**Background**

A rehabilitation research group studies how children of about eight who lack a forearm and hand take to an arm that they can rebuild themselves. It needs a child's below-elbow prosthetic arm that carries toy-brick attachments, with a gripping hand that the child can swap for something built from bricks.

**Goals**

- The child opens and closes the hand with the forearm muscles, read by two electrodes of 16 x 10 mm.
- It grips a 63 mm soft ball, pinches small bricks and holds 0.3 kg, also with the power off.
- Full closing takes 2.5 s at most.
- The child changes the hand with the other hand, without tools. Twisting the wrist must not release it.
- An attachment receives turning drive, supply and data.
- One charge lasts a two-hour session with 300 grips. Charging takes 3 hours at most from USB Type-C, and never while the arm is worn.

**Constraints**

- The stump is about 46 mm across, and each child's scan is supplied. The elbow stays free.
- Whole arm: at most 320 mm long and 500 g. Without the fingers: at most 70 mm across, and 55 mm at the palm.
- Brick interfaces: 4.9 mm pin holes at 8 mm pitch in 7.8 mm walls; studs 4.8 mm across and 1.7 mm high; 4.8 mm cross axles. A long beam must lie flat on the forearm.
- Loads: a child leaning on the palm with 50 N across the arm, and a 20 N knock on a fingertip.
- Indoor use with sweat and splashes, no immersion.
- Nothing that is dangerous when swallowed may come loose.
- 50 arms a year, in the middle to upper price class: fit and reliability come before cost, but cost still counts.
- The maker is a small-series precision workshop. There is no money for moulds, and one technician assembles each arm with hand tools.

**Design reasoning**

**What the child asks of the arm**

1. **Loads.** A 0.3 kg object weighs 2.9 N. Held between two pads at a friction of 0.34, it needs 2.9 / (2 x 0.34) = 4.3 N of pinch. The pad lies 18.5 + 15.5 + 8 = 42 mm from the finger's root, so thumb and index together ask 2 x 4.3 x 42 = 0.36 N m. The hardest case for the structure is 50 N on the palm, 138 mm ahead of the socket's lock: 6.9 N m.

**One drive for a hand and for whatever the child builds**

2. **Three modules.** Socket, forearm and hand join by twist locks. The battery sits between the stump and the rear lock, because motor and board fill the forearm. The electrodes and their processor stay with the child when the rest changes.

3. **One motor, in the forearm.** The alternative is a gearmotor for each finger. That puts four motors in the hand, with their leads across a turning wrist, and a built attachment would still need a fifth in the forearm. So one brick-robotics servo (24 x 24 mm, 72 long) drives a cross-axle socket at the front port, and the hand plugs in like any attachment. Flared slots and pointed ribs turn the axle into line; ridge on ridge, the hand needs a wiggle.

4. **Worm and four sectors.** Cords would wind up when the wrist rolls, and bevel gears would need a brake. A single-start worm of module 0.8 drives a sector of a 23-tooth wheel at each finger root.
   - Torque: at 7.4 V the motor gives 0.066 N m. 0.066 x 23 x 0.32 (worm) x 0.87 (dog) = 0.42 N m, against 0.36 asked. That is 5 N of pinch.
   - Holding: the lead angle is 2.9 degrees and the friction angle at 0.1 is 5.7, so the grip stays shut without power.
   - Speed: 197 rpm / 23 gives 51 degrees a second.
   - Materials: case-hardened 16MnCr5 for the worm and hardened 420 stainless for the 4 mm links, because the small flanks carry the whole grip.

   The price is that all fingers move together: the first one to stop stops the rest.

5. **Outer joints set by hand.** Driving them would need rods in fingers about 11 mm wide. Instead each joint is a steel link clamped between a bronze nut and a bronze washer by disc springs: 2 x 238 N x 0.25 x 2.45 mm = 0.29 N m. A stalled pinch of 7.5 N at 23.5 mm asks 0.18. No nylon lies in the clamp, so creep can't loosen it. The child must curl the thumb about 30 degrees by hand before its pad meets the index's.

**A wrist that turns while a shaft runs through it**

6. **Ball wrist.** A 27 mm aluminium half-ball sits between the two palm shells. The drive axle ends at its centre in a ball head with a cross pin, which pushes one dog on the worm's hub at any tilt. The dog has 149 degrees of free turn each way from midway, where the motor parks, so the wrist rolls that far without moving the fingers. A squeezed 90 Shore O-ring holds the setting. Payload and hand ask 2.9 N x 56 mm plus the hand's own share, about 0.19 N m; I estimate 0.45 in tilt. A ledge stops the tilt at 10 degrees all round, so side loads don't reach the worm.

**Locks a child can open, but not by accident**

7. **Rear lock.** A stainless spigot with four lugs turns 45 degrees in the frame. One lug is wider, so it enters one way only. Four ball plungers at 15.5 mm radius hold it to about 1.5 N m, twice what the wrist passes.

8. **Front lock.** Plungers alone could slip while the child twists the wrist, so a sprung steel key rises 1.8 mm into the port. The hold button's 45 degree ramp presses it down, only with the wrist straight and in line. The latch pin could jam in its guide at a friction of about 0.3, hence its PTFE coating and greased head.

**Bricks outside, bending loads inside**

9. **Two rails, not a tube.** A closed tube is stiffer, but the 24 mm motor can't pass the 21.4 mm rear port. The frame is two rails with a port at each end, open at the sides. Under the covers the rails are 15.6 mm wide. At the weakest section, beside the board, 50 N x 127 mm over about 430 mm³ gives 15 MPa, a third of the 45 or so at which sintered PA12 breaks, before the notch effect at the window's corners.

10. **Brick faces.** Two platforms carry five holes each. Their faces stand 22.5 mm from the axis, just above the covers beyond them, so a beam as long as the forearm lies flat. The frame's front ears have pin holes; each fingertip has one, plus two studs. Covers snap on: no magnets to swallow.
   - Ears: 13 mm thick at the root but 7.8 at the holes, because through 13 mm a long pin can't hold a beam on both faces. Nose ring and covers are cut clear of a beam that points outward or, with the hand off, forward.
   - Strength there: the port's own 1.4 mm wall carries the 50 N without the ears' help, and 50 N x 24 mm over 570 mm³ gives 2 MPa. Behind the holes each rail joins the port over 13 x 9.8 mm; half of 50 N x 29 mm twists that joint with about 3 MPa.

**Power beside a sweating stump**

11. **Pack and charging.** The pack is 7.4 V, 500 mAh. Two boards at 50 mA use 0.2 Ah in two hours; 300 grips x 3.8 s x 0.65 A, even at stall current throughout, use 0.21 Ah. The charging socket opens into the room for the stump, so a worn arm can't be charged.

12. **Leads.** They run between the two sockets, through grommets into the battery housing, and along a channel in one rail. Sprung pins carry supply and data across the locks; a port stays dead until it senses a module. The boards need varnish, all but their contacts and plug sockets, because the locks are unsealed; it isn't in the model yet.

**Making fifty a year without moulds**

- Sintered PA12: sockets, housing, cap, frame, covers, palm shells, button, finger segments. No draft is needed. Running gaps are 0.2 to 0.3 mm; ball seats, hinge seats and the shells' register are milled, the bush seat and pin holes reamed.
- Printed resin: pin platforms, with reamed holes, and the light guide.
- Turned, and all but the last two also milled: connector base, half-ball, worm, post, axle, coupling, latch pin, joint sleeves.
- Laser-cut sheet: links, key, nuts, washers, gasket, fingertip pads. Link teeth are milled before hardening.
- Bought: motor, pack, electrodes, air valve, switch, plungers, 685 bearing, disc springs, contacts, screws.

**Putting it together**

1. Bond inner socket, outer socket and battery housing; fit the electrodes from the stump's side.
2. Tape in the pack, plug in the leads, and clamp board, gasket, cap and connector base with four screws. The same screws open it for service.
3. Fit plungers, contacts, board and bush to the frame; pin in the motor; add coupling, platforms and covers.
4. Build the fingers; place ring, ball, button and fingers in the rear palm; wind in the worm; screw on the front palm.
5. Twist the modules together. The rest is gluing, soldering, pressing, snapping or screwing, so one technician's hand tools do.

**Check against the brief**

| Target | Verdict |
|---|---|
| Muscle control, two electrodes | To be tested on each child |
| 63 mm ball; pinch | Met: on the ball the roots have 42 degrees of closing left, and thumb and index meet after about 36; the pinch needs the thumb preset by hand |
| 0.3 kg, also unpowered | To be tested: 5 N calculated against 4.3, but the friction of pads, worm and ring is assumed |
| Closing in 2.5 s | Met: 90 degrees at 51 a second plus the dog's free turn take 1.9 s, or 2.0 with the wrist rolled |
| Tool-free change, no release by twisting | To be tested: I estimate 13 N on the button, and the key bears on the nylon port with 28 MPa at 0.7 N m |
| Drive, supply and data to attachments | Drive met: a cross-axle socket with 0.066 N m. Supply and data open: they reach four sprung pins, but the spigot with contacts that a built attachment needs must still be designed |
| Two hours, 300 grips | Met: 0.41 of 0.5 Ah |
| Charging in 3 h, never worn | Met: 0.4 Ah at 0.25 A, and the last 0.1 at about half that as the current tapers, take 2.4 h |
| Stump fit, free elbow | To be tested on each child; made from the scan, brim cut back |
| 320 mm, 70 mm without the fingers, 500 g | Met: about 285 mm, 60 mm, 420 g estimated |
| Palm 55 mm | Met: 47 mm |
| Brick interfaces, flat beam | Holes met: 4.9 mm, reamed; the ears too are 7.8 mm thick at their holes. Studs open: sintering is too coarse for a brick's grip, so they must be milled to 4.8 mm. A long beam clears the covers by only about 0.1 mm, so the platforms should stand higher |
| 50 N on the palm | To be tested; 15 MPa in the frame |
| 20 N on a fingertip | To be tested; at the very tip 20 x 50 = 1.0 N m on one root, above the drive's own 0.63 at stall. The tooth flanks then see up to 1600 x √(1.0 / 0.63) = 2000 MPa, and dent from 2400 |
| Sweat and splashes | To be tested; the unsealed locks are the weak spot |
| Nothing dangerous comes loose | To be tested: glued pads, snapped covers and the charging cap's tether, which has yet to be drawn |
| Price class | Not costed; pieces and hours for fifty arms must be added up before release |

design.py (build123d, millimetres) builds the pieces and their assembly, and ends with product, the parts list, where each made piece names the folder of its shop programs. Its other words: bodies: what moves as one, the first standing still; joins: how the copies of a body hold; joints: a tree, each at 0 in the pose drawn; stops: copies that meet at the end of a range; couples: gears, screws, belts and cables; followers: pushed along until they touch; springs: their two ends; cables: drawn only; order: each copy with the way it comes from, and how far; show: about six seconds of the product at work; stands: false if it is held, hung or bolted down; mounted: what a wall, door or bench holds; pushed: stays until it is moved on; carries: the load of its use; yearly: how many are made in a year; spec: the ratings, loads, sizes and flows of such a product; turn: leaves its place by turning; drives: what moves each axis; tools: tool points with their payload. Part 1 of 3:

FILE: design.py
import math
from collections import namedtuple
from functools import cache

from build123d import *


# IKO child's arm prosthesis: interface (socket and battery), forearm (frame, motor, pin platforms) and hand.
# Each module has Z along the arm; X passes through a pin platform and the rails lie at +Y and -Y.
ARM_HEIGHT, ARM_RISE, ARM_ROLL = 58.6, 27, 225
SOCKET_ROLL = 39  # the indicator, measured from the pin platform
GAP = 0.15  # seam between printed pieces
LEAD_IN = 0.3  # chamfer on turned ends and bores
RUN = 0.3  # room round printed pieces that move
GRIP = 0.04  # by so much a plug, a brick pin or a cross axle is larger than its socket
RETAINER = 0.04  # the play of a seat with retaining compound

# Toy-brick standard (LEGO Technic): pin hole, stud and cross axle
BRICK_PITCH, BRICK_WALL = 8, 7.8
PIN_HOLE_D, PIN_RECESS_D, PIN_RECESS_DEPTH = 4.9, 6.2, 0.8
PIN_LIP_D = 5.6  # room for the lip at a pin's end
STUD_D, STUD_H = 4.8, 1.7
AXLE_D, AXLE_RIB, AXLE_CORNER = 4.8, 1.8, 0.8
POINT_ANGLE, RIB_POINT, SLOT_FLARE, FLARE_REACH = 30, 0.85, 0.85, 1.5  # pointed ribs and flared slots turn the axle into line with its socket

# Screws
TAPPING_D, TAPPING_CLEAR, TAPPING_PILOT = 2.2, 2.4, 1.7
M2_CLEAR, M2_HEAD_ROOM, INSERT_D, INSERT_L = 2.4, 4.2, 3, 4

# Twist locks: the mouth of the port is z = 0, and the spigot enters toward -z
REAR_LOCK_R, FRONT_LOCK_R = 10.5, 9
LOCK_DEPTH, LOCK_TURN, LOCK_PLAY, LOCK_END_PLAY = 9, 45, 0.2, 0.3  # the plungers hold the lugs on their ledges, and the end play open
LUG_HEIGHT, LUG_THICK, REAR_LUG_FILLET, FRONT_LUG_FILLET = 1.8, 3, 1.1, 0.8
RAMP_L, RAMP_H = 2.4, 0.6  # the twist draws the spigot in against the plungers
LOCK_LUGS = ((0, 36), (90, 28), (180, 28), (270, 28))  # angle and width; the wide one is the key
SPIGOT_END = LOCK_END_PLAY - LOCK_DEPTH
PLUNGER_D, PLUNGER_L, PLUNGER_BALL_D, PLUNGER_STROKE = 4, 9, 2.5, 0.8
PLUNGER_PILOT = 0.85 * PLUNGER_D  # the plunger forms its own thread in the nylon
DETENT_D, DETENT_DEPTH = 1.95, 1.5  # drilled holes that the balls drop into
PLUNGER_GAP = 0.1  # each is screwed in against a gauge spigot that lies on the ledges, which leaves 0.2 of its stroke spare
PLUNGER_NOSE = PLUNGER_GAP + (PLUNGER_BALL_D - math.sqrt(PLUNGER_BALL_D**2 - DETENT_D**2)) / 2
REAR_LOCK_ROLL = 25  # keeps the plungers clear of the entry slots, and their balls clear of the screw heads
REAR_DETENT_R, REAR_DETENT_ANGLES = 15.5, (25, 75, 202, 252)  # about 1.5 N m to unlock, twice what the wrist passes
FRONT_DETENT_R, FRONT_DETENT_ANGLES = 8.5, (90, 180)  # they take up the play, and the latch holds the lock
# The hand's latch: a sprung key lies in the wide lug and rises into a pocket of the port's ledge, until the hold button presses its pin down.
# The pin slides on the button's ramp and in the ball's bore, so it is PTFE-coated, and its head is greased like the worm.
KEY_W, KEY_T, KEY_XS, KEY_RISE, KEY_SLOT_W, KEY_POCKET_W = 3, 2.5, (4.6, 10.6), 1.8, 3.2, 3.5
LATCH_X, LATCH_D, LATCH_STEM_D, LATCH_DOME_Z, LATCH_SEAT_Z, LATCH_TRAVEL = 8, 3, 2, 6.25, -5.4, 2.5
LATCH_SCREW_D, LATCH_PITCH = 1.6, 0.35
CONTACTS, REAR_CONTACT_PITCH, FRONT_CONTACT_PITCH, FRONT_CONTACT_Y = 4, 2.54, 2, -7.1
CONTACT_BODY_H, CONTACT_H = 2.5, 4.65  # sprung pins at working height
RELIEF_R, RELIEF_W, RELIEF_DEPTH, RELIEF_ANGLES = 7.45, 2, 1, (240, 345)  # keeps the hand's spigot off the front contacts

# Socket: rows of z, half width, top and bottom; X points through the indicator
SEAM_Z, SEAM_R = -11, 28.2
SOCKET_BORE_R = 26.2
SOCKET_SKIN = ((SEAM_Z, SEAM_R, -SEAM_R, SEAM_R), (-18, 28.7, -28.7, 28.6), (-25, 29, -29, 28.8), (-32, 29.2, -29.1, 29), (-39, 29.3, -29, 29.3),
               (-46, 29.3, -28.7, 29.8), (-53, 29.3, -28.4, 30.5), (-60, 29.2, -28.2, 31.1), (-67, 28.8, -28.1, 30.9), (-73, 27.8, -28, 28.6),
               (-78, 26.4, -27.6, 24.8), (-82, 24.7, -27.2, 19.8), (-85, 23, -26.7, 14.8), (-88, 21, -26, 9))
SOCKET_ROOM = ((-58, 26, -26, 26), (-65, 25.8, -25.8, 25.8), (-72, 25.3, -25.6, 24.8), (-78, 24, -25.4, 21.4),
               (-83, 21.6, -24.8, 14.6), (-89, 17.6, -23.6, 3.4))
LINER_TAPER = ((-31, 9, -10, 10), (-35, 15, -16.5, 16.5), (-42, 19.5, -21.5, 21.5), (-50, 22, -24, 24))
LINER_COLLAR_Z = -52  # from here back the liner fills the outer socket, and the glue is a closed ring
STUMP = ((-33.5, 7, -8, 8), (-37, 12.6, -14, 14), (-43, 17.2, -19.2, 19.2), (-50, 19.3, -21.5, 21.5), (-58, 21.3, -23, 23),
         (-65, 22.8, -23.4, 23.4), (-72, 22.8, -23.4, 22.2), (-78, 21.4, -23, 18.2), (-83, 19, -22.4, 11), (-90, 14.4, -21, -2))
SOCKET_TRIM = ((-36, -52), (-28, -57), (-24, -63), (-18, -70.5), (-8, -73.5), (5, -75.5), (15, -78), (24, -80), (36, -81))
LINER_TRIM = ((-36, -59), (-27, -65), (-22, -71), (-16, -75.5), (-7, -77.5), (5, -78.5), (15, -80), (24, -81), (36, -82))
TRIM_LEAN = 22  # the far side is cut back for the upper arm
BRIM_R = 1.3  # the brim is rounded off against the skin
ELECTRODE_X, ELECTRODE_Z, ELECTRODE_LEAN = 18, -48, 15
ELECTRODE_L, ELECTRODE_W, ELECTRODE_H, ELECTRODE_BACK = 16, 10, 3.4, 1.4
ELECTRODE_RIM, ELECTRODE_RIM_T = 1.2, 0.8  # its silicone frame buttons into the liner from the stump's side, and pulls out that way
BEAD, SQUEEZE = 0.5, 0.15  # a silicone part's bead stands so far out, and its waist is so much larger a side than its hole
VALVE_ANGLE, VALVE_Z, VALVE_D, VALVE_L, VALVE_SEAT_R = 135, -45, 8, 8, 28
# The charging socket opens into the room for the stump, so that the arm can't be charged while it is worn; it faces the cut-back side of the brim.
USB_ANGLE, USB_MOUTH_R, USB_Z, USB_LEAN = 70, 17.8, -39.6, 50
USB_W, USB_H, USB_L, USB_FLANGE_T = 10.2, 4.6, 7, 0.8
USB_MOUTH, USB_TONGUE, USB_DEPTH = (8.34, 2.56), (6.69, 0.7), 6.2  # USB Type-C receptacle
USB_GRIP_W, USB_GRIP_H, USB_WALL, USB_CAP_T = 12.8, 6.8, 1.2, 1.1  # room for a Type-C plug's grip of 12.35 x 6.5, which the cap fills flush

# Battery module
HOUSING_FLOOR_Z, HOUSING_WALL, HOUSING_R = LINER_TAPER[0][0], 1.5, SOCKET_BORE_R - 0.1
GASKET_W, GASKET_T, GASKET_FITTED, CAP_PILOT_L = 1.6, 1.5, 1, 0.8  # the cap's pilot squeezes a sponge ring on the housing's rim by a third
HOUSING_RIM_Z, CAP_BORE_R = SEAM_Z - CAP_PILOT_L - GASKET_FITTED, 24.7
GROMMET_HOLE_D, GROMMET_D, GROMMET_LIP, GROMMET_SLIT = 5.5, 7.5, 0.8, (2.5, 0.9)  # the leads' plugs pass the holes
BATTERY_W, BATTERY_L, BATTERY_H, TAPE_T = 25, 37, 12, 1
BATTERY_Z = HOUSING_FLOOR_Z + HOUSING_WALL + TAPE_T
CAP_CROWN, CAP_FACE_R = (25.6, -5.5), 20
CAP_FLOOR_Z, CAP_HOLE_D = -4.8, 16
CAP_SCREW_X, CAP_SCREW_Y, CAP_SCREW_L, CAP_POST_D = 15.4, 6.5, 14, 5.4
CAP_SCREW_Z, RIB_L = -2.6, 9
BASE_R, BASE_T, BASE_BORE_D, BASE_CHAMFER = 19.3, 3.2, 15, 0.2
LIGHT_ANGLE, LIGHT_H = 26, 2.4
BOARD_T, BOARD_HOLE_D = 1.6, 2.4
INTERFACE_BOARD_R, INTERFACE_BOARD_Z = 24.3, SEAM_Z - BOARD_T
TERMINAL_R, TERMINAL_T, TERMINAL_LEAD_X, TERMINAL_LEAD_PITCH = 9.3, 1, -4, 2
ELECTRODE_SOCKET_X, BATTERY_SOCKET_AT, INPUT_SOCKET_AT = 18.5, (16.2, 13), (15.5, -13.5)
SWITCH_ANGLE, SWITCH_R, SWITCH_Z, SWITCH_TRAVEL = 125, 21.4, -10.2, 2  # its face is bedded on the inside of the cap
SWITCH_L, SWITCH_W, SWITCH_H, LEVER_W, LEVER_H = 8.6, 4.5, 4.4, 2, 1.5
Series = namedtuple("Series", "name pitch ends width height top")  # of board plugs; no two kinds of lead share a plug
ZH, SH = Series("JST ZH", 1.5, 3, 3.5, 4.5, 6), Series("JST SH", 1, 3, 2.9, 4.25, 6.3)

# Forearm: rows of z, half height (X) and half width (Y)
FOREARM_L, COLLAR_L, COVER_END, COVER_WALL = 122, 5.3, 120, 1.7
FOREARM_SKIN = ((0, 19.8, 20), (10, 20.8, 21.4), (20, 21.6, 22.6), (30, 22.3, 23.7), (40, 22.8, 24.5), (50, 23, 24.9), (60, 23.1, 25), (70, 22.9, 24.6),
                (80, 22.5, 24), (90, 21.9, 23.3))
COVER_NOSE = ((98, 21, 22.6), (104, 19.9, 21.3), (109, 18.4, 18.4), (114, 16.6, 15.4), (COVER_END, 14.7, 14.4))
RAIL_NOSE = ((100, 21, 22.4), (111, 20, 21.4), (FOREARM_L, 19, 20.7))
RAIL_HALF, EAR_HALF, EAR_RAMP = 5, 6.5, (104, 112)
EAR_Y, EAR_Z = 2 * BRICK_PITCH, 118
EAR_NOTCH_R = BRICK_WALL / 2 + RUN  # room for a beam's round end
NOSE_RING_R = 14.3
REAR_PORT_R, REAR_PORT_L, FRONT_PORT_R, BULKHEAD_Z = 18.2, 11, 12.4, 104
BOARD_BAY, MOTOR_BAY = (14, 24), 12.3  # half widths of the frame's window, and the end of the board's part
SPINE_HALF, SPINE_END = BRICK_WALL, 112
LEAD_WAY_W, LEAD_WAY_DEPTH = 5, 2  # channel in one rail for the front port's lead
PLATFORM_Z, PLATFORM_HOLES, PLATFORM_FACE = 61, 5, 22.5  # the face stands clear of the cover's crown, so that a beam of any length seats on it
DISH_FLOOR, DISH_L, DISH_W, DISH_SLOPE, DISH_BLEND = 21.2, 50, 15, 2.2, 8
SADDLE_SPAN, SADDLE_W, SADDLE_T, SADDLE_X, SADDLE_SCREW_Y, SADDLE_FOOT_Y = 48, 5, 2, 12.4, 16.2, 18.4
SNAP_ZS, SNAP_L, SNAP_X, SNAP_BARB = (30, 90), 6, 6.3, 0.6  # four barbs hold each cover under ledges of the rails
NAIL_Z, NAIL_L, NAIL_H, NAIL_Y = 18, 10, 1.2, -20.2  # notch for a fingernail in the cover's far edge
MOTOR_L, MOTOR_W, MOTOR_CORNER, MOTOR_FACE_Z = 72, 24, 6, 100
MOTOR_PIN_Y, MOTOR_PIN_SPAN, MOTOR_HUB_D, MOTOR_HUB_L, MOTOR_LEAD_X = 2 * BRICK_PITCH, 3 * BRICK_PITCH, 9, 9, -6
BUSH_D, BUSH_OUTER_D, BUSH_L = 8, 10, 8
BUSH_SEAT_D = BUSH_OUTER_D + RETAINER
COUPLING_STUB_L, COUPLING_SOCKET_L, COUPLING_SLOT_L = 7, 6.5, 5.8
CLIP_D, CLIP_OUTER_D, CLIP_T, CLIP_GROOVE_W = 6, 12, 0.7, 0.75  # E-clip DIN 6799
FOREARM_BOARD_R, FOREARM_BOARD_FLAT, FOREARM_BOARD_Z = 18.3, 13.5, CONTACT_H - SPIGOT_END
FOREARM_BOARD_SCREWS = ((14, 7), (-14, -7))
MOTOR_SOCKET_AT, PORT_SOCKET_AT = (13.5, -2.5), (0, -10.8)

# Hand: z = 0 is the centre of the wrist ball
WRIST_Z, WRIST_R, WRIST_TILT, WRIST_NECK_R = 130.5, 13.5, 10, 11
WRIST_PLAY, WRIST_ROOM_R, WRIST_MOUTH_R, WRIST_FLOOR_Z = 0.1, 6, 6.9, -5.6  # both spherical seats are milled to this play
LEDGE_Z, LEDGE_EDGE = 2.6, 0.2  # the ball's front ledge meets the front shell's skirt at the end of the tilt, whichever way it leans
CROWN_R, CROWN_Z = 11.7, 8  # the smaller sphere ahead of the ledge, with one notch for the hold button's tooth over the latch
# The ring is 90 Shore and greased, squeezed 14% in its track and 19% beside it: 0.5 to 0.7 N m in roll and 0.45 in tilt, where payload and hand ask 0.19.
ORING_D, ORING_CORD, ORING_Z, ORING_GROOVE_R, ORING_GROOVE_W = 26.5, 2, -0.8, 15.1, 2.7
TRACK_D, TRACK_DEPTH = 3, 0.1  # the ring drops into this track round the ball when the wrist is straight
PALM_SKIN = ((14.4, -4.2), (17.6, -2), (20.6, 1.5), (22.6, 5), (23.3, 8.5), (22.7, 12), (20.6, 15.7), (16.8, 18.8), (12, 20.8))
PALM_FACE = ((6, 21.5), (0, 21.5))
TONGUE_Z, TONGUE_R, TONGUE_W = -5.8, 13.7, 12
PALM_BORE_R, SEAT_PLAY, SEAT_END_R = 13.7, 0.03, 0.75  # the shells' register and the root pins' seats are milled, with this play a side
PALM_SCREW_R, PALM_SCREW_ANGLES, PALM_SCREW_Z = 15.8, (94, 154, 222, 325), 16.5
BUTTON_L, BUTTON_W, BUTTON_Z, BUTTON_PROUD = 19, 7, 6.5, 0.4
BUTTON_BACK_X, BUTTON_TRAVEL, BUTTON_PIN_X, BUTTON_PIN_D, BUTTON_PIN_L = 20, 3.1, 15.3, 1.5, 10
BUTTON_PIN_HOLE_D = 1.6  # the front shell shuts the pin in
TOOTH_W, TOOTH_ZS, TOOTH_XS, TOOTH_NOSE = 4, (5.1, 8.5), (11.8, 8.9), 0.5  # heel and nose of the 45 degree ramp that presses the latch's pin
SPRING_D, SPRING_WIRE, SPRING_X, SPRING_Y, SPRING_L, SPRING_FREE = 3, 0.3, 14.6, 5.6, 6.3, 8

# Finger drive: a single-start right-hand worm and a sector on each root link, packed with PTFE grease.
# Worm 60 HRC in its case, sectors 50 HRC: 1000 MPa on the flanks at the rated pinch and 1600 at a stalled stop, where they dent from 2400.
MODULE, PRESSURE_ANGLE, BACKLASH, WORM_R, PIVOT_Z = 0.8, 20, 0.18, 7.8, 14
FINGER_TEETH, FINGER_FIRST, FINGER_COUNT = 23, -92, 7  # teeth of the whole wheel, angle of the first tooth, and teeth cut
# The teeth stay under a hood of the front shell through the whole range; only the link's smooth drum passes the hood's lip, and its bridge steps over it.
DRUM_R, BRIDGE_YS, BRIDGE_RAMP, BRIDGE_CORNER = 8, (2.3, 4.3), 1.5, 0.8
HOOD_RS, HOOD_WALL, HOOD_FOOT, HOOD_END_Y = (7.9, 11.2), 0.8, -62, 1.8  # its end is measured across the closed link
# The rear shell stops each root before its link reaches that lip: opening on a land under the segment's flat, closing on a ledge behind the last tooth.
STOP_LEDGE_R, STOP_LEDGE_ANGLE = 8.8, 30
WORM_LEAD = math.pi * MODULE
WORM_ZS, WORM_CHAMFER, HUB_R, HUB_BORE_R, HUB_END_Z, HUB_BLEND = (10.6, 17.4), 0.8, 5, 3.95, -0.8, 0.6
# The axle's pin drives one dog of the worm's hub at any tilt. After each move the motor backs off to midway, so the wrist rolls 149 degrees
# each way without working the fingers.
DOG_W, DOG_R, DOG_END_Z = 2.4, 4.15, -4.4
BEARING_D, BEARING_OUTER_D, BEARING_W, BEARING_RACE_D, BEARING_Z = 5, 11, 5, 6.9, 11.8  # 685
BEARING_SEAT_R, BEARING_RELIEF_R, BEARING_RELIEF = (BEARING_OUTER_D + RETAINER) / 2, 4.6, 0.3
POST_D, POST_HEAD_D, POST_HEAD_T, POST_END_Z, POST_SCREW_D, POST_SCREW_L = BEARING_D - RETAINER, 6.8, 2, 18.4, 2.5, 8
POST_FLATS, POST_FLAT_L = 4.1, 0.9  # two flats keep the post from turning with its screw
AXLE_HEAD_R, AXLE_HEAD_W = 3.9, 3.2  # this ball centres the hub at the wrist's centre
AXLE_PIN_D, AXLE_PIN_L, AXLE_PIN_Z, AXLE_PIN_REACH = 2, 8, -3.1, 5.3
AXLE_COLLAR_R, AXLE_TAIL_Z, AXLE_CROSS_L = 3, -23.5, 6.2

# Digits: X along the phalanx, Y toward its back, Z along the hinge pin
ROOT_L, MIDDLE_L, LINK_H, LINK_T = 18.5, 15.5, 7, 4
ROOT_PIN_D, ROOT_PIN_L = 3, 16
# An outer joint turns on a sleeve, which its screw draws home on a square bronze nut. Disc springs clamp the link between that nut
# and a square bronze washer, both keyed in the fork, and no nylon lies in the clamp: 2 x 238 N x 0.25 x 2.45 mm = 0.29 N m, where a stalled pinch asks 0.2.
JOINT_SCREW_D, JOINT_SCREW_L, JOINT_PITCH, EYE_D, SLEEVE_D, SLEEVE_BORE, FORK_PLAY = 2, 9, 0.4, 3, 2.92, 2.1, 0.2
PLATE_W, PLATE_CORNER, NUT_T, WASHER_T = 6, 1, 2, 1
DISC_D, DISC_BORE, DISC_T, DISC_PAIRS, STACK_H, STACK_FREE = 6, 3.2, 0.3, 3, 1.9, 2.25  # 0.05 of wear takes a seventh of the force
JOINT_HEAD_T = 0.6  # the screws' heads are white and flush in the segments' sides
STOP_X, STOP_CORNER = LINK_H / 2 + 0.02, 0.5  # each link ends in a square shoulder, its joint's straight stop
KNUCKLE_R, ROOT_CONE_R, ROOT_CONE_L, ROOT_CONE_LEAN = 6.2, 5, 11.5, 3
SEGMENT_START, SEGMENT_END, SEGMENT_PALM, SEGMENT_BACK, SEGMENT_W = -3.9, 8, -5, 6.8, 11  # the forks reach back round the joints' nuts
GLUE = 0.08
TIP_COLLAR_R, TIP_COLLAR_Y, TIP_COLLAR_XS = 6.2, 0.3, (2.8, 4.6)
TIP_W, TIP_PALM, TIP_BACK, TIP_CURL_X, TIP_CURL_R = BRICK_WALL, -5.2, 4.6, 8, 7.6
TIP_HOLE_AT, TIP_STUD_X = (8.6, -0.3), 5
PAD_T, PAD_W, PAD_START, PAD_LIP = 1.5, 6, 0.6, 1
MIDDLE_FLEX, TIP_FLEX, GRIP_RANGE = 90, 60, (-48, 42)  # with the thumb curled by hand, its pad meets the index's
SPREAD = 30.5  # a finger's root on the X axis would stand so far from the hand's axis; the worm's lead adds the rest
DIGITS = {"index": (64, 11, 4), "middle finger": (124, 5, 7), "ring finger": (184, 1, 2), "thumb": (264, 11, 2)}  # place, middle and tip bend
BALL_R, BALL_AT = 31.5, (-3.1, -2, 55.6)

MIN = (Align.CENTER, Align.CENTER, Align.MIN)
MAX = (Align.CENTER, Align.CENTER, Align.MAX)
FAR = 200


def polar(r, angle):
    return r * math.cos(math.radians(angle)), r * math.sin(math.radians(angle))


def pie(r, start, end):
    """A sector of a circle, as a sketch."""
    with BuildSketch() as sector:
        with BuildLine():
            ThreePointArc(polar(r, start), polar(r, (start + end) / 2), polar(r, end))
            Polyline(polar(r, end), (0, 0), polar(r, start))
        make_face()
    return sector.sketch


def lofted(rows, seam):
    """A smooth body through elliptic rows of z, half size in X, and lowest and highest Y."""
    steps = 16
    circle = [polar(1, seam + 360 * k / steps) for k in range(steps)]
    return Solid.make_loft([Wire([Edge.make_spline([Vector(a * u, (y0 + y1 + (y1 - y0) * v) / 2, z) for u, v in circle], periodic=True,
                                                   parameters=list(range(steps + 1)))]) for z, a, y0, y1 in rows])


def cross_section(span, rib, corner):
    """The section of a cross axle or of its socket."""
    with BuildSketch() as cross:
        Rectangle(2 * span, rib)
        Rectangle(rib, 2 * span)
        if corner:
            fillet([v for v in cross.vertices() if abs(v.X) < rib and abs(v.Y) < rib], corner)
        Circle(span / 2, mode=Mode.INTERSECT)
    return cross.sketch


def lugged(r, outer, spans, root):
    """A circle with a lug over each span of angles."""
    with BuildSketch() as section:
        with Locations(Rot(0, 0, sum(spans[0]) / 2)):
            Circle(r)
        for start, end in spans:
            add(pie(outer, start, end))
        if root:
            fillet([v for v in section.vertices() if math.hypot(v.X, v.Y) < (r + outer) / 2], root)
    return section.sketch


LUG_SPANS = [(angle - width / 2, angle + width / 2) for angle, width in LOCK_LUGS]
REAR_DETENTS = [polar(REAR_DETENT_R, angle) for angle in REAR_DETENT_ANGLES]
FRONT_DETENTS = [polar(FRONT_DETENT_R, angle) for angle in FRONT_DETENT_ANGLES]


def spigot(r, root):
    """The male half of a twist lock, with a lead-in on its lugs."""
    outer, neck = r + LUG_HEIGHT, SPIGOT_END + LUG_THICK
    with BuildPart() as male:
        with BuildSketch(Plane.XY.offset(SPIGOT_END)):
            add(lugged(r, outer, LUG_SPANS, root))
        extrude(amount=LUG_THICK)
        with BuildSketch(Plane.XZ):
            Polygon((outer - LEAD_IN, SPIGOT_END), (outer + LEAD_IN, SPIGOT_END), (outer + LEAD_IN, SPIGOT_END + 2 * LEAD_IN), align=None)
        revolve(axis=Axis.Z, mode=Mode.SUBTRACT)
        with Locations((0, 0, neck)):
            Cylinder(r, LOCK_END_PLAY - neck, align=MIN)
    return male.part


def port(r, root):
    """The room for a spigot: bore, entry slots, and grooves that begin with a ramp and end at the stops."""
    bore, outer, ledge = r + LOCK_PLAY, r + LUG_HEIGHT + LOCK_PLAY, SPIGOT_END + LUG_THICK
    slots = [(start - LOCK_TURN - 0.2, end - LOCK_TURN + 2) for start, end in LUG_SPANS]
    with BuildPart() as room:
        with BuildSketch(Plane.XY.offset(-LOCK_DEPTH)):
            add(lugged(bore, outer, slots, root))
        extrude(amount=LOCK_DEPTH)
        with BuildSketch(Plane.XY.offset(-LOCK_DEPTH)):
            add(lugged(bore, outer, [(start - LOCK_TURN - 0.2, end + 0.2) for start, end in LUG_SPANS], root))
        extrude(amount=LOCK_DEPTH + ledge)
        with BuildSketch(*[Plane.YZ.rotated((0, 0, end)).offset(r - 1) for _, end in slots]):
            Polygon((-RAMP_L / 2, ledge - 0.5), (RAMP_L, ledge - 0.5), (RAMP_L, ledge), (-RAMP_L / 2, ledge + 1.5 * RAMP_H), align=None)
        extrude(amount=outer - r + 1.1)
        Cone(bore, bore + 0.5, 0.5, align=MAX)
    return room.part


# ---------------------------------------------------------------- interface
ELECTRODE_SEATS = [Rot(0, 0, side) * Pos(ELECTRODE_X, 0, ELECTRODE_Z) * Rot(0, 90 - ELECTRODE_LEAN, 0) for side in (0, 180)]
VALVE_SEAT = Rot(0, 0, VALVE_ANGLE) * Pos(VALVE_SEAT_R, 0, VALVE_Z) * Rot(0, 90, 0)
CAP_SCREWS = [(sx * CAP_SCREW_X, sy * CAP_SCREW_Y) for sx in (1, -1) for sy in (1, -1)]
BASE_SCREWS = [Rot(0, 0, REAR_LOCK_ROLL - SOCKET_ROLL) * Pos(x, y, -CAP_SCREW_Z) for x, y in CAP_SCREWS]
SWITCH_SEAT = Rot(0, 0, SWITCH_ANGLE) * Pos(SWITCH_R, 0, SWITCH_Z) * Rot(0, 0, 90)
USB_SEAT = Rot(0, 0, USB_ANGLE) * Pos(USB_MOUTH_R, 0, USB_Z) * Rot(0, USB_LEAN, 0) * Rot(0, 0, 90)  # Z points into the socket
GROMMET_SEATS = [Pos(x, y, HOUSING_FLOOR_Z) * Rot(0, 0, 90) for x, y in ((ELECTRODE_SOCKET_X, 0), (-ELECTRODE_SOCKET_X, 0), INPUT_SOCKET_AT)]


def trim(line):
    """All that lies behind a socket's trim line."""
    with BuildPart() as waste:
        with BuildSketch(Plane.YZ):
            with BuildLine():
                Spline(*line)
                Polyline(line[-1], (line[-1][0], -FAR), (line[0][0], -FAR), line[0])
            make_face()
        extrude(amount=40, dir=(*polar(1, TRIM_LEAN)[:1], 0, -polar(1, TRIM_LEAN)[1]), both=True)
    return waste.part


def make_outer_socket():
    with BuildPart() as socket:
        add(lofted(SOCKET_SKIN, 180))
        with Locations((0, 0, SOCKET_ROOM[0][0] - 1)):
            Cylinder(SOCKET_BORE_R, FAR, align=MIN, mode=Mode.SUBTRACT)
        add(lofted(SOCKET_ROOM, 180), mode=Mode.SUBTRACT)
        add(trim(SOCKET_TRIM), mode=Mode.SUBTRACT)
        with Locations(VALVE_SEAT):
            Cylinder(VALVE_D / 2 + GAP, VALVE_L, mode=Mode.SUBTRACT)
            Cylinder(VALVE_D / 2 + 2, VALVE_L, align=MIN, mode=Mode.SUBTRACT)
    return socket.part


def electrode_outline(more):
    with BuildSketch() as outline:
        RectangleRounded(ELECTRODE_L + 2 * more, ELECTRODE_W + 2 * more, 3 + more)
    return outline.sketch


def usb_outline(width, height, more=0):
    with BuildSketch() as outline:
        RectangleRounded(width + 2 * more, height + 2 * more, 2 + more)
    return outline.sketch


def make_inner_socket():
    bonded = [(z, a - GAP, y0 + GAP, y1 - GAP) for z, a, y0, y1 in SOCKET_ROOM]
    with BuildPart() as liner:
        add(lofted([*LINER_TAPER, (SOCKET_ROOM[0][0], 24.6, -25.5, 25.5)], 180))
        with Locations((0, 0, LINER_COLLAR_Z)):
            Cylinder(SOCKET_BORE_R - GAP, LINER_COLLAR_Z - SOCKET_ROOM[0][0] + 1 - GAP, align=MAX)
        add(lofted(bonded, 180))
        with Locations(*[seat * Pos(0, 0, ELECTRODE_H) for seat in ELECTRODE_SEATS]):
            Box(ELECTRODE_L + 4, ELECTRODE_W + 5, ELECTRODE_H + 2, align=MAX)
            Box(ELECTRODE_L + 4, ELECTRODE_W + 3, ELECTRODE_H + 2, align=MIN, mode=Mode.SUBTRACT)
        with Locations(VALVE_SEAT * Pos(0, 0, -3)):
            Cylinder(VALVE_D / 2 + 2, VALVE_L, align=MAX)
        extrude(USB_SEAT * usb_outline(USB_GRIP_W, USB_GRIP_H, USB_WALL), USB_L / 2, both=True)
        stump = lofted(STUMP, 180)
        add(stump, mode=Mode.SUBTRACT)
        add(trim(LINER_TRIM), mode=Mode.SUBTRACT)
        fillet([edge for edge in liner.faces().filter_by(GeomType.EXTRUSION).edges() if stump.distance_to(edge @ 0.5) < GAP], BRIM_R)
        for seat in ELECTRODE_SEATS:
            extrude(seat * electrode_outline(-SQUEEZE), ELECTRODE_H + 1, mode=Mode.SUBTRACT)
            extrude(seat * Pos(0, 0, ELECTRODE_RIM_T) * electrode_outline(ELECTRODE_RIM + GAP), -ELECTRODE_H - 2, mode=Mode.SUBTRACT)
        with Locations(VALVE_SEAT):
            Cylinder(VALVE_D / 2 + GLUE, 2 * VALVE_L, align=MAX, mode=Mode.SUBTRACT)
        extrude(USB_SEAT * usb_outline(USB_W, USB_H, GLUE), USB_L, mode=Mode.SUBTRACT)
        extrude(USB_SEAT * Pos(0, 0, USB_FLANGE_T) * usb_outline(USB_GRIP_W, USB_GRIP_H), -USB_L, mode=Mode.SUBTRACT)
    return liner.part


def make_electrode():
    with BuildPart() as electrode:
        extrude(electrode_outline(ELECTRODE_RIM), ELECTRODE_RIM_T)
        extrude(electrode_outline(0), ELECTRODE_H)
        extrude(Pos(0, 0, ELECTRODE_H) * electrode_outline(BEAD), ELECTRODE_BACK, taper=30)
        with GridLocations(5, 0, 3, 1):
            Box(2.5, 6, 0.4, align=MAX)  # skin contacts
    return electrode.part


def make_charge_socket():
    """Its mouth is z = 0."""
    with BuildPart() as socket:
        extrude(usb_outline(USB_GRIP_W, USB_GRIP_H, -GLUE), USB_FLANGE_T)
        extrude(usb_outline(USB_W, USB_H), USB_L)
        with BuildSketch():
            SlotOverall(*USB_MOUTH)
        extrude(amount=USB_DEPTH, mode=Mode.SUBTRACT)
        with Locations((0, 0, 1.75)):
            Box(*USB_TONGUE, USB_L - 1.75, align=MIN)
    return socket.part


def make_charge_cap():
    """Without its tether."""
    with BuildPart() as cap:
        extrude(usb_outline(USB_GRIP_W, USB_GRIP_H, -GLUE), -USB_CAP_T)
        with BuildSketch():
            SlotOverall(*[size + GRIP for size in USB_MOUTH])
        extrude(amount=USB_DEPTH - 1)
        with Locations((0, 0, 1.5)):
            Box(*[size + GAP for size in USB_TONGUE], USB_DEPTH, align=MIN, mode=Mode.SUBTRACT)
    return cap.part


def make_air_valve():
    with BuildPart() as valve:
        Cylinder(VALVE_D / 2, VALVE_L, align=MAX)
        Cylinder(VALVE_D / 2 + 1.5, 1.2, align=MIN)
        Cylinder(2.5, 2.2, align=MIN)  # release button
        Cylinder(1.5, VALVE_L, align=MAX, mode=Mode.SUBTRACT)
    return valve.part


def make_battery_housing():
    floor = HOUSING_FLOOR_Z + HOUSING_WALL
    with BuildPart() as housing:
        with Locations((0, 0, HOUSING_FLOOR_Z)):
            Cylinder(HOUSING_R, HOUSING_RIM_Z - HOUSING_FLOOR_Z, align=MIN)
        chamfer(housing.edges().sort_by(Axis.Z)[0], 0.4)
        with Locations((0, 0, floor)):
            Cylinder(HOUSING_R - HOUSING_WALL, FAR, align=MIN, mode=Mode.SUBTRACT)
        with BuildSketch(Plane.XY.offset(floor)):
            with Locations(*[(x + math.copysign(RIB_L / 2, x), y) for x, y in CAP_SCREWS]):
                Rectangle(RIB_L, HOUSING_WALL)  # ribs to the wall
        extrude(amount=HOUSING_RIM_Z - floor)
        with BuildSketch(Plane.XY.offset(floor)):
            with Locations(*CAP_SCREWS):
                Circle(INSERT_D)
            Rectangle(BATTERY_W + 0.6, BATTERY_L, mode=Mode.SUBTRACT)
        extrude(amount=INTERFACE_BOARD_Z - floor)
        with Locations(*[(x, y, INTERFACE_BOARD_Z) for x, y in CAP_SCREWS]):
            Cylinder(INSERT_D / 2, INSERT_L + 2, align=MAX, mode=Mode.SUBTRACT)
        with Locations(*GROMMET_SEATS):
            Cylinder(GROMMET_HOLE_D / 2, HOUSING_WALL, align=MIN, mode=Mode.SUBTRACT)
    return housing.part


def make_grommet():
    """Split, with a slit that closes on a flat lead; z = 0 is the outside of the wall."""
    waist, bead = GROMMET_HOLE_D / 2 + SQUEEZE, GROMMET_HOLE_D / 2 + BEAD
    with BuildPart() as grommet:
        with BuildSketch(Plane.XZ):
            Polygon((0, -GROMMET_LIP), (bead - 2 * BEAD, -GROMMET_LIP), (bead, 0), (waist, 0), (waist, HOUSING_WALL), (GROMMET_D / 2, HOUSING_WALL),
                    (GROMMET_D / 2, HOUSING_WALL + GROMMET_LIP), (0, HOUSING_WALL + GROMMET_LIP), align=None)
        revolve(axis=Axis.Z)
        with BuildSketch():
            SlotOverall(*GROMMET_SLIT)
        extrude(amount=FAR, both=True, mode=Mode.SUBTRACT)
    return grommet.part


def make_cap_gasket():
    """At its free thickness."""
    with BuildPart() as gasket:
        with BuildSketch():
            Circle(HOUSING_R)
            Circle(HOUSING_R - GASKET_W, mode=Mode.SUBTRACT)
        extrude(amount=GASKET_T)
    return gasket.part


def make_battery():
    with BuildPart() as pack:
        Box(BATTERY_W, BATTERY_L, BATTERY_H, align=MIN)
        fillet(pack.edges().filter_by(Axis.Y), 1.5)
    return pack.part


def make_battery_tape():
    with BuildPart() as tape:
        Box(BATTERY_W - 6, BATTERY_L - 7, TAPE_T, align=MAX)
    return tape.part


def cap_skin():
    with BuildPart() as skin:
        with BuildSketch(Plane.XZ):
            with BuildLine():
                ThreePointArc((SEAM_R - 0.1, SEAM_Z + 0.4), CAP_CROWN, (CAP_FACE_R, -LOCK_END_PLAY))
                Polyline((CAP_FACE_R, -LOCK_END_PLAY), (0, -LOCK_END_PLAY), (0, SEAM_Z), (SEAM_R - 0.5, SEAM_Z), (SEAM_R - 0.1, SEAM_Z + 0.4))
            make_face()
        revolve(axis=Axis.Z)
    return skin.part


def light_window(play):
    """The indicator's outline, drawn radially through the cap."""
    width = 2 * polar(SEAM_R, LIGHT_ANGLE / 2)[1] - 1
    with BuildPart() as window:
        with BuildSketch(Plane.YZ.offset(CAP_BORE_R - 2)) as outline:
            with Locations((0, SEAM_Z)):
                Rectangle(width + 2 * play, LIGHT_H + play, align=(Align.CENTER, Align.MIN))
            fillet(outline.vertices().group_by(Axis.Y)[-1], 1)
        extrude(amount=SEAM_R)
    return window.part


def make_battery_cap():
    foot, seat = SEAM_Z - CAP_PILOT_L, SWITCH_SEAT * Pos(0, -SWITCH_W / 2, -0.6)
    with BuildPart() as boss:
        with Locations(seat):
            Box(SWITCH_L + 2.4, 2.4, CAP_FLOOR_Z - SWITCH_Z + 0.6, align=MIN)
        Cylinder(CAP_BORE_R + GAP, FAR, mode=Mode.INTERSECT)
    with BuildPart() as cap:
        add(cap_skin())
        with Locations((0, 0, foot)):
            Cylinder(SOCKET_BORE_R - LOCK_PLAY, CAP_PILOT_L, align=MIN)
        with BuildSketch(Plane.XZ):
            Polygon((0, foot), (CAP_BORE_R, foot), (CAP_BORE_R, -6.7), (22.4, CAP_FLOOR_Z), (0, CAP_FLOOR_Z), align=None)
        revolve(axis=Axis.Z, mode=Mode.SUBTRACT)
        add(boss.part)
        with Locations(seat):  # a flat seat for the switch, between two cheeks
            Box(SWITCH_L + 2 * GLUE, SWITCH_W, SWITCH_H + 0.6 + GLUE, align=(Align.CENTER, Align.MIN, Align.MIN), mode=Mode.SUBTRACT)
        with Locations(SWITCH_SEAT * Pos(0, 0, SWITCH_H / 2)):
            Box(SWITCH_TRAVEL + LEVER_W + 2 * RUN, SEAM_R, LEVER_H + 2 * RUN, align=(Align.CENTER, Align.MAX, Align.CENTER), mode=Mode.SUBTRACT)
        with Locations(*[(x, y, SEAM_Z) for x, y in CAP_SCREWS]):
            Cylinder(CAP_POST_D / 2, CAP_FLOOR_Z - SEAM_Z, align=MIN)
            Cylinder(M2_CLEAR / 2, FAR, mode=Mode.SUBTRACT)
        with Locations((0, 0, -LOCK_END_PLAY - BASE_T)):
            Cylinder(BASE_R + 0.1, FAR, align=MIN, mode=Mode.SUBTRACT)
        Cylinder(CAP_HOLE_D / 2, FAR, mode=Mode.SUBTRACT)
        add(light_window(GLUE), mode=Mode.SUBTRACT)
    return cap.part


def make_light_guide():
    with BuildPart() as guide:
        add(light_window(0))
        add(cap_skin(), mode=Mode.INTERSECT)
        Cylinder(CAP_BORE_R, FAR, mode=Mode.SUBTRACT)
    return guide.part


def make_connector_base():
    """In the lock's own frame: the spigot points to -z."""
    with BuildPart() as base:
        with Locations((0, 0, LOCK_END_PLAY)):
            Cylinder(BASE_R, BASE_T, align=MIN)
        chamfer(base.edges().filter_by(GeomType.CIRCLE), BASE_CHAMFER)
        add(spigot(REAR_LOCK_R, REAR_LUG_FILLET))
        Cylinder(BASE_BORE_D / 2, FAR, mode=Mode.SUBTRACT)
        with Locations((0, 0, SPIGOT_END)):
            Cylinder(TERMINAL_R + GLUE, TERMINAL_T, align=MIN, mode=Mode.SUBTRACT)
        with Locations(*BASE_SCREWS):
            Cylinder(M2_CLEAR / 2, FAR, mode=Mode.SUBTRACT)
            Cylinder(M2_HEAD_ROOM / 2, BASE_T, align=MAX, mode=Mode.SUBTRACT)
        with Locations(*[(x, y, LOCK_END_PLAY) for x, y in REAR_DETENTS]):
            Cylinder(DETENT_D / 2, DETENT_DEPTH, align=MIN, mode=Mode.SUBTRACT)
    return base.part


def make_terminal():
    with BuildPart() as board:
        Cylinder(TERMINAL_R, TERMINAL_T, align=MIN)
    return board.part


def make_interface_board():
    with BuildPart() as board:
        with BuildSketch():
            Circle(INTERFACE_BOARD_R)
            with Locations(*CAP_SCREWS):
                Circle(BOARD_HOLE_D / 2, mode=Mode.SUBTRACT)
        extrude(amount=BOARD_T)
    return board.part


# ---------------------------------------------------------------- forearm
REAR_LOCK = Rot(0, 0, REAR_LOCK_ROLL) * Rot(180, 0, 0)
FRONT_LOCK = Pos(0, 0, FOREARM_L)
ACROSS = Rot(0, 90, 0)  # turns a piece's Z onto the arm's X
SIDES = [Rot(0, 0, 0), Rot(0, 0, 180)]
PORT_FLOOR_Z, FRONT_CONTACT_Z = FOREARM_L - LOCK_DEPTH, FOREARM_L + SPIGOT_END - CONTACT_H
SADDLE_ZS = [PLATFORM_Z + side * SADDLE_SPAN / 2 for side in (-1, 1)]
MOTOR_PIN_ZS = [PLATFORM_Z + side * MOTOR_PIN_SPAN / 2 for side in (-1, 1)]
EAR_HOLES = [side * Pos(BRICK_WALL / 2, y, EAR_Z) * ACROSS for side in SIDES for y in (EAR_Y, -EAR_Y)]
PLATFORM_L = (PLATFORM_HOLES - 1) * BRICK_PITCH + BRICK_WALL


@cache
def forearm_body(nose, wall=0):
    rows = [(z, a - wall, wall - b, b - wall) for z, a, b in FOREARM_SKIN + nose]
    return lofted(rows, 90)


def frame_side(play):
    """Collar, rail and ear as seen along Y, drawn through the whole arm."""
    half = [(FAR, -1), (FAR, COLLAR_L + play), (RAIL_HALF + play, COLLAR_L + play), (RAIL_HALF + play, EAR_RAMP[0]), (EAR_HALF + play, EAR_RAMP[1]),
            (EAR_HALF + play, FOREARM_L + 1)]
    with BuildPart() as side:
        with BuildSketch(Plane.XZ) as outline:
            Polygon(*half, *[(-x, z) for x, z in half[::-1]], align=None)
            fillet([v for v in outline.vertices() if abs(v.X) < EAR_HALF and v.Y < EAR_RAMP[0]], 1.5 - play)
        extrude(amount=FAR, both=True)
    return side.part


def beam_seats():
    """The room for beams that are pinned to the ears and point outward or forward, as a sketch."""
    middle = FAR / 2 - EAR_NOTCH_R
    with BuildSketch(Plane.YZ) as seats:
        with Locations(*[(side * (EAR_Y + middle), EAR_Z + middle) for side in (1, -1)]):
            RectangleRounded(FAR, FAR, EAR_NOTCH_R)
    return seats.sketch


def barb_y(z):
    """How far a cover's barb reaches in, under the ledge of the rail."""
    a, b = next((a - COVER_WALL - RUN, b - COVER_WALL - RUN) for row, a, b in FOREARM_SKIN if row == z)
    return b * math.sqrt(1 - ((SNAP_X + GAP) / a) ** 2) - SNAP_BARB

def make_frame():
    window = [(BOARD_BAY[0], REAR_PORT_L), BOARD_BAY, (MOTOR_BAY, BOARD_BAY[1] + 2), (MOTOR_BAY, BULKHEAD_Z)]
    ear_r = FOREARM_L - EAR_Z
    with BuildPart() as spine:
        add(forearm_body(COVER_NOSE, COVER_WALL + RUN))
        with Locations((0, 0, REAR_PORT_L)):
            Box(2 * SPINE_HALF, FAR, SPINE_END - REAR_PORT_L, align=MIN, mode=Mode.INTERSECT)
        with Locations(*[(0, side * (barb_y(z) + SNAP_L / 2 - RUN), z) for side in (1, -1) for z in SNAP_ZS]):
            Box(2 * (SNAP_X + GAP), SNAP_L, SNAP_L + 2 * RUN, mode=Mode.SUBTRACT)
    with BuildPart() as frame:
        add(forearm_body(RAIL_NOSE))
        fillet(frame.faces().sort_by(Axis.Z)[0].edges(), 1.2)
        add(frame_side(0), mode=Mode.INTERSECT)
        add(spine.part)
        Cylinder(REAR_PORT_R, BOARD_BAY[1], align=MIN)  # the rear port, and the rails' gussets
        with BuildSketch(Plane.YZ):
            Polygon(*window, *[(-y, z) for y, z in window[::-1]], align=None)
            with Locations(*[(side * (EAR_Y + ear_r), EAR_Z + ear_r) for side in (1, -1)]):
                Rectangle(2 * ear_r, 2 * ear_r)
            with Locations((EAR_Y, EAR_Z), (-EAR_Y, EAR_Z)):
                Circle(ear_r + 0.3, mode=Mode.SUBTRACT)  # rounds the ears
        extrude(amount=FAR, both=True, mode=Mode.SUBTRACT)
        # the two ports
        with BuildSketch(Plane.XZ):
            Polygon((0, BULKHEAD_Z), (FRONT_PORT_R, BULKHEAD_Z), (FRONT_PORT_R, COVER_END + GAP), (NOSE_RING_R, COVER_END + GAP),
                    (NOSE_RING_R, FOREARM_L - 0.6), (NOSE_RING_R - 0.6, FOREARM_L), (0, FOREARM_L), align=None)
        revolve(axis=Axis.Z)
        add(REAR_LOCK * port(REAR_LOCK_R, REAR_LUG_FILLET), mode=Mode.SUBTRACT)
        add(FRONT_LOCK * port(FRONT_LOCK_R, FRONT_LUG_FILLET), mode=Mode.SUBTRACT)
        with Locations(FRONT_LOCK * Pos(0, 0, SPIGOT_END)):  # pocket for the latch's key
            Box(KEY_XS[1] + RUN, KEY_POCKET_W, LUG_THICK + KEY_RISE + RUN, align=(Align.MIN, Align.CENTER, Align.MIN), mode=Mode.SUBTRACT)
        with Locations(*[REAR_LOCK * Pos(x, y) for x, y in REAR_DETENTS]):
            Cylinder(PLUNGER_PILOT / 2, REAR_PORT_L, align=MAX, mode=Mode.SUBTRACT)
        with Locations(((CONTACTS - 1) * REAR_CONTACT_PITCH / 2, 0, REAR_PORT_L)):
            Box(CONTACTS * REAR_CONTACT_PITCH + 2 * RUN, REAR_CONTACT_PITCH + 2 * RUN, REAR_PORT_L, mode=Mode.SUBTRACT)
        with Locations((0, 0, PORT_FLOOR_Z)):
            with Locations(*FRONT_DETENTS):
                Cylinder(PLUNGER_PILOT / 2, PORT_FLOOR_Z - BULKHEAD_Z, align=MAX, mode=Mode.SUBTRACT)
            Cylinder(BUSH_SEAT_D / 2, BUSH_L, align=MAX, mode=Mode.SUBTRACT)
            Cone(BUSH_SEAT_D / 2, BUSH_SEAT_D / 2 + LEAD_IN, LEAD_IN, align=MAX, mode=Mode.SUBTRACT)
            Cylinder(BUSH_D / 2 + RUN, PORT_FLOOR_Z - BULKHEAD_Z, align=MAX, mode=Mode.SUBTRACT)
            with Locations((0, FRONT_CONTACT_Y)):
                Box(CONTACTS * FRONT_CONTACT_PITCH + 2 * GLUE, FRONT_CONTACT_PITCH + 2 * GLUE, PORT_FLOOR_Z - FRONT_CONTACT_Z, align=MAX, mode=Mode.SUBTRACT)
        floor, tails, contacts = -MOTOR_BAY - LEAD_WAY_DEPTH, FRONT_CONTACT_Y + 0.6, FRONT_CONTACT_Z
        with BuildSketch(Plane.YZ):  # room under the front contacts for their tails and joints; the strip stands on the ledge beside it
            Polygon((tails, BULKHEAD_Z - 1), (tails, contacts + 0.5), (FRONT_CONTACT_Y - 1.6, contacts + 0.5), (1 - MOTOR_BAY, BULKHEAD_Z + 1.5),
                    (1 - MOTOR_BAY, BULKHEAD_Z - 1), align=None)
        extrude(amount=CONTACTS * FRONT_CONTACT_PITCH / 2 + GLUE, both=True, mode=Mode.SUBTRACT)
        with BuildSketch(Plane.YZ):  # way of the front port's lead
            Polygon((tails, BOARD_BAY[1] - 1), (tails, BULKHEAD_Z + 2), (1 - MOTOR_BAY, BULKHEAD_Z + 2), (floor, BULKHEAD_Z), (floor, BOARD_BAY[1] - 1), align=None)
        extrude(amount=LEAD_WAY_W / 2, both=True, mode=Mode.SUBTRACT)
        # board posts, and the pocket that the motor is pinned in
        with Locations(*[(x, y, FOREARM_BOARD_Z) for x, y in FOREARM_BOARD_SCREWS]):
            Cylinder(2.4, FOREARM_BOARD_Z - REAR_PORT_L, align=MAX)
            Cylinder(TAPPING_PILOT / 2, 6.5, align=MAX, mode=Mode.SUBTRACT)
        with Locations((0, MOTOR_BAY, PLATFORM_Z)):
            Box(SPINE_HALF, MOTOR_PIN_Y + BRICK_WALL / 2 + RUN - MOTOR_BAY, MOTOR_PIN_SPAN + BRICK_WALL + 2 * RUN, align=(Align.MIN, Align.MIN, Align.CENTER),
                mode=Mode.SUBTRACT)
        with Locations(*[Pos(0, MOTOR_PIN_Y, z) * ACROSS for z in MOTOR_PIN_ZS]):
            CounterBoreHole(PIN_HOLE_D / 2, PIN_RECESS_D / 2, PIN_RECESS_DEPTH, BRICK_WALL)
            with Locations((0, 0, -BRICK_WALL)):
                Cylinder(PIN_LIP_D / 2, PIN_RECESS_DEPTH, align=MIN, mode=Mode.SUBTRACT)
        # the ears, thinned to a brick's wall where a beam seats, their pin holes, and the platforms' screws
        for side in (1, -1):
            extrude(Pos(side * BRICK_WALL / 2, 0, 0) * beam_seats(), side * FAR, mode=Mode.SUBTRACT)
        with Locations(*EAR_HOLES):
            Cylinder(PIN_HOLE_D / 2, BRICK_WALL / 2, align=MAX, mode=Mode.SUBTRACT)
            Cylinder(PIN_RECESS_D / 2, PIN_RECESS_DEPTH, align=MAX, mode=Mode.SUBTRACT)
        with Locations(*[side * Pos(0, SADDLE_SCREW_Y, z) * ACROSS for side in SIDES for z in SADDLE_ZS]):
            Cylinder(TAPPING_PILOT / 2, 2 * SPINE_HALF, mode=Mode.SUBTRACT)
    return frame.part


def dish(sunk):
    """The shallow recess round a pin platform."""
    depth = 3.5
    with BuildPart() as recess:
        for rise in (0, depth):
            with BuildSketch(Plane.YZ.offset(DISH_FLOOR - sunk + rise)):
                with Locations((0, PLATFORM_Z)):
                    SlotOverall(DISH_L + sunk + 2 * DISH_SLOPE * rise, DISH_W + sunk + 2 * DISH_SLOPE * rise, rotation=90)
        loft()
        fillet(recess.faces().sort_by(Axis.X)[0].edges(), DISH_BLEND)
    return recess.part


def make_cover():
    rim = RAIL_HALF + GAP
    with BuildPart() as room:
        add(forearm_body(COVER_NOSE, COVER_WALL))
        add(dish(COVER_WALL), mode=Mode.SUBTRACT)
        for z in SNAP_ZS:  # barbs with a lead-in
            y = barb_y(z)
            with BuildSketch(Plane.XY.offset(z)):
                Polygon((rim - 0.5, y + 1), (rim + 0.5, y), (SNAP_X, y), (SNAP_X, y + 3), (rim - 0.5, y + 3), align=None)
                mirror(about=Plane.XZ)
            extrude(amount=SNAP_L / 2, both=True, mode=Mode.SUBTRACT)
    with BuildPart() as cover:
        add(forearm_body(COVER_NOSE))
        add(dish(0), mode=Mode.SUBTRACT)
        skin = cover.faces().sort_by(SortBy.AREA)[-1]
        fillet(skin.inner_wires()[0].edges(), DISH_BLEND)
        add(room.part, mode=Mode.SUBTRACT)
        add(frame_side(GAP), mode=Mode.SUBTRACT)
        split(bisect_by=Plane.YZ)
        with BuildSketch(Plane.YZ):
            with Locations((0, PLATFORM_Z)):
                SlotOverall(PLATFORM_L + 2 * RUN, BRICK_WALL + 2 * RUN, rotation=90)
        extrude(amount=FAR, mode=Mode.SUBTRACT)
        extrude(beam_seats(), FAR, mode=Mode.SUBTRACT)
        with BuildSketch(Plane.XZ.offset(-NAIL_Y)):
            with Locations((rim, NAIL_Z)):
                SlotOverall(NAIL_L, 2 * NAIL_H, rotation=90)
        extrude(amount=FAR, mode=Mode.SUBTRACT)
    return cover.part


def make_pin_platform():
    height = PLATFORM_FACE - SADDLE_X
    with BuildPart() as platform:
        with BuildSketch(*[Plane.XY.offset(side * SADDLE_SPAN / 2) for side in (-1, 1)]):  # saddles over the motor
            RectangleRounded(2 * (SADDLE_X + SADDLE_T), 2 * (SADDLE_X + SADDLE_T), MOTOR_CORNER + SADDLE_T)
            with Locations((SPINE_HALF + SADDLE_T / 2, 0)):
                Rectangle(SADDLE_T, 2 * SADDLE_FOOT_Y)
            RectangleRounded(2 * SADDLE_X, 2 * SADDLE_X, MOTOR_CORNER, mode=Mode.SUBTRACT)
            with Locations((SPINE_HALF, 0)):
                Rectangle(FAR, FAR, align=(Align.MIN, Align.CENTER), mode=Mode.INTERSECT)
        extrude(amount=SADDLE_W / 2, both=True)
        with Locations((SADDLE_X, 0, 0)):
            Box(2 * SADDLE_T, BRICK_WALL, SADDLE_SPAN + SADDLE_W, align=(Align.MIN, Align.CENTER, Align.CENTER))
        with BuildSketch(Plane.YZ.offset(SADDLE_X)):
            SlotOverall(PLATFORM_L, BRICK_WALL, rotation=90)
        extrude(amount=height)
        face = Plane.YZ.offset(PLATFORM_FACE)
        with BuildSketch(face):  # waisted pockets between the holes
            with GridLocations(0, BRICK_PITCH, 1, PLATFORM_HOLES - 1):
                Rectangle(5.6, 3.2)
            with GridLocations(0, BRICK_PITCH, 1, PLATFORM_HOLES):
                Circle(PIN_RECESS_D / 2 + 0.6, mode=Mode.SUBTRACT)
        extrude(amount=-2.5, mode=Mode.SUBTRACT)
        with Locations(face):
            with GridLocations(0, BRICK_PITCH, 1, PLATFORM_HOLES):
                CounterBoreHole(PIN_HOLE_D / 2, PIN_RECESS_D / 2, PIN_RECESS_DEPTH, BRICK_WALL)
                with Locations((0, 0, PIN_RECESS_DEPTH - BRICK_WALL)):
                    Cylinder(PIN_LIP_D / 2, height, align=MAX, mode=Mode.SUBTRACT)
        with Locations(Plane.YZ.offset(SPINE_HALF)):
            with GridLocations(2 * SADDLE_SCREW_Y, SADDLE_SPAN, 2, 2):
                Cylinder(TAPPING_CLEAR / 2, SADDLE_T, align=MIN, mode=Mode.SUBTRACT)
    return platform.part


def make_motor_case():
    """Medium servo of the brick robotics kit; its output face is z = 0."""
    with BuildPart() as case:
        with BuildSketch():
            RectangleRounded(MOTOR_W, MOTOR_W, MOTOR_CORNER)
        extrude(amount=-MOTOR_L)
        chamfer(case.faces().filter_by(Axis.Z).edges(), 1)
        with Locations((0, MOTOR_PIN_Y - 1, PLATFORM_Z - MOTOR_FACE_Z)):
            Box(BRICK_WALL, BRICK_WALL + 2, MOTOR_PIN_SPAN + BRICK_WALL, align=(Align.MIN, Align.CENTER, Align.CENTER))
        with Locations(*[Pos(0, MOTOR_PIN_Y, z - MOTOR_FACE_Z) * Rot(0, -90, 0) for z in MOTOR_PIN_ZS]):
            CounterBoreHole(PIN_HOLE_D / 2, PIN_RECESS_D / 2, PIN_RECESS_DEPTH, BRICK_WALL)
        Cylinder(MOTOR_HUB_D / 2 + 0.05, MOTOR_HUB_L + 0.05, align=MAX, mode=Mode.SUBTRACT)
    return case.part


def make_motor_output():
    with BuildPart() as hub:
        Cylinder(MOTOR_HUB_D / 2, MOTOR_HUB_L, align=MAX)
        with BuildSketch():
            add(cross_section(AXLE_D, AXLE_RIB - GRIP, AXLE_CORNER))
        extrude(amount=-BRICK_WALL, mode=Mode.SUBTRACT)
    return hub.part


def make_brick_pin():
    with BuildPart() as pin:
        Cylinder((PIN_HOLE_D + GRIP) / 2, 2 * BRICK_WALL)
        Cylinder(PIN_RECESS_D / 2 - 0.15, 2 * PIN_RECESS_DEPTH)
        Cylinder(1.6, 2 * BRICK_WALL, mode=Mode.SUBTRACT)
    return pin.part


CLIP_Z = BULKHEAD_Z - GAP - CLIP_T
COUPLING_GROOVE_Z = CLIP_Z - MOTOR_FACE_Z - RUN
COUPLING_L = PORT_FLOOR_Z - GAP - MOTOR_FACE_Z - RUN
COUPLING_JOURNAL_D, COUPLING_EDGE, SOCKET_RIB = BUSH_D - 0.08, 0.2, AXLE_RIB + 0.1
POINT_SLOPE = math.tan(math.radians(POINT_ANGLE))
FLARE_R = SOCKET_RIB / 2 + SLOT_FLARE


def socket_section():
    """Two crossed slots that take a cross axle."""
    with BuildSketch() as socket:
        RectangleRounded(COUPLING_SLOT_L, SOCKET_RIB, AXLE_CORNER)
        RectangleRounded(SOCKET_RIB, COUPLING_SLOT_L, AXLE_CORNER)
        fillet([v for v in socket.vertices() if abs(v.X) < SOCKET_RIB and abs(v.Y) < SOCKET_RIB], AXLE_CORNER)
    return socket.sketch


def make_output_coupling():
    """Cross axle into the motor, cross socket for the attachment; z = 0 is the back of the journal."""
    with BuildPart() as coupling:
        Cylinder(COUPLING_JOURNAL_D / 2, COUPLING_L, align=MIN)
        chamfer(coupling.edges().sort_by(Axis.Z)[-1], COUPLING_EDGE)
        with Locations((0, 0, COUPLING_GROOVE_Z)):
            Cylinder(BUSH_D, CLIP_GROOVE_W, align=MIN, mode=Mode.SUBTRACT)
            Cylinder(CLIP_D / 2, CLIP_GROOVE_W, align=MIN)
        with BuildSketch():
            add(cross_section(AXLE_D, AXLE_RIB, AXLE_CORNER))
        extrude(amount=-COUPLING_STUB_L)
        with BuildSketch(Plane.XY.offset(COUPLING_L)):
            add(socket_section())
        extrude(amount=-COUPLING_SOCKET_L, mode=Mode.SUBTRACT)
        for turn in (0, 90):  # the flares meet in four ridges between the slots
            with BuildSketch(Plane.XY.offset(COUPLING_L)):
                SlotCenterToCenter(2 * FLARE_REACH, 2 * FLARE_R, rotation=turn)
            extrude(amount=-(SLOT_FLARE + 0.3) / POINT_SLOPE, taper=POINT_ANGLE, mode=Mode.SUBTRACT)
    return coupling.part


def make_forearm_board():
    with BuildPart() as board:
        with BuildSketch():
            Circle(FOREARM_BOARD_R)
            Rectangle(FAR, 2 * FOREARM_BOARD_FLAT, mode=Mode.INTERSECT)
            with Locations(*FOREARM_BOARD_SCREWS):
                Circle(BOARD_HOLE_D / 2, mode=Mode.SUBTRACT)
        extrude(amount=BOARD_T)
    return board.part


# ---------------------------------------------------------------- hand
PITCH_R = MODULE * FINGER_TEETH / 2
PIVOT_R, SECTOR_R = WORM_R + PITCH_R, PITCH_R + MODULE
GAP_ANGLES = [FINGER_FIRST - 360 / FINGER_TEETH * (k - 0.5) for k in range(FINGER_COUNT + 1)]
WORM_GROOVE_Z = PIVOT_Z + PITCH_R * math.radians(FINGER_FIRST + SPREAD + 90)  # a groove's middle on the X axis
SPREADS = {digit: SPREAD + place / FINGER_TEETH for digit, (place, _, _) in DIGITS.items()}
# A root's hinge: X along the hand, Y outward, Z along the pin
PIVOTS = {digit: Rot(0, 0, place) * Location(Plane((PIVOT_R, 0, PIVOT_Z), x_dir=(0, 0, 1), z_dir=(0, 1, 0))) for digit, (place, _, _) in DIGITS.items()}
CLOSED = {digit: spread - GRIP_RANGE[1] for digit, spread in SPREADS.items()}
WRIST_LOCK = Pos(0, 0, FOREARM_L - WRIST_Z)
BALL_END_Z, NOTCH_Z, NOTCH_W = FOREARM_L - WRIST_Z + SPIGOT_END, LEDGE_Z + LEDGE_EDGE, TOOTH_W + 1.6
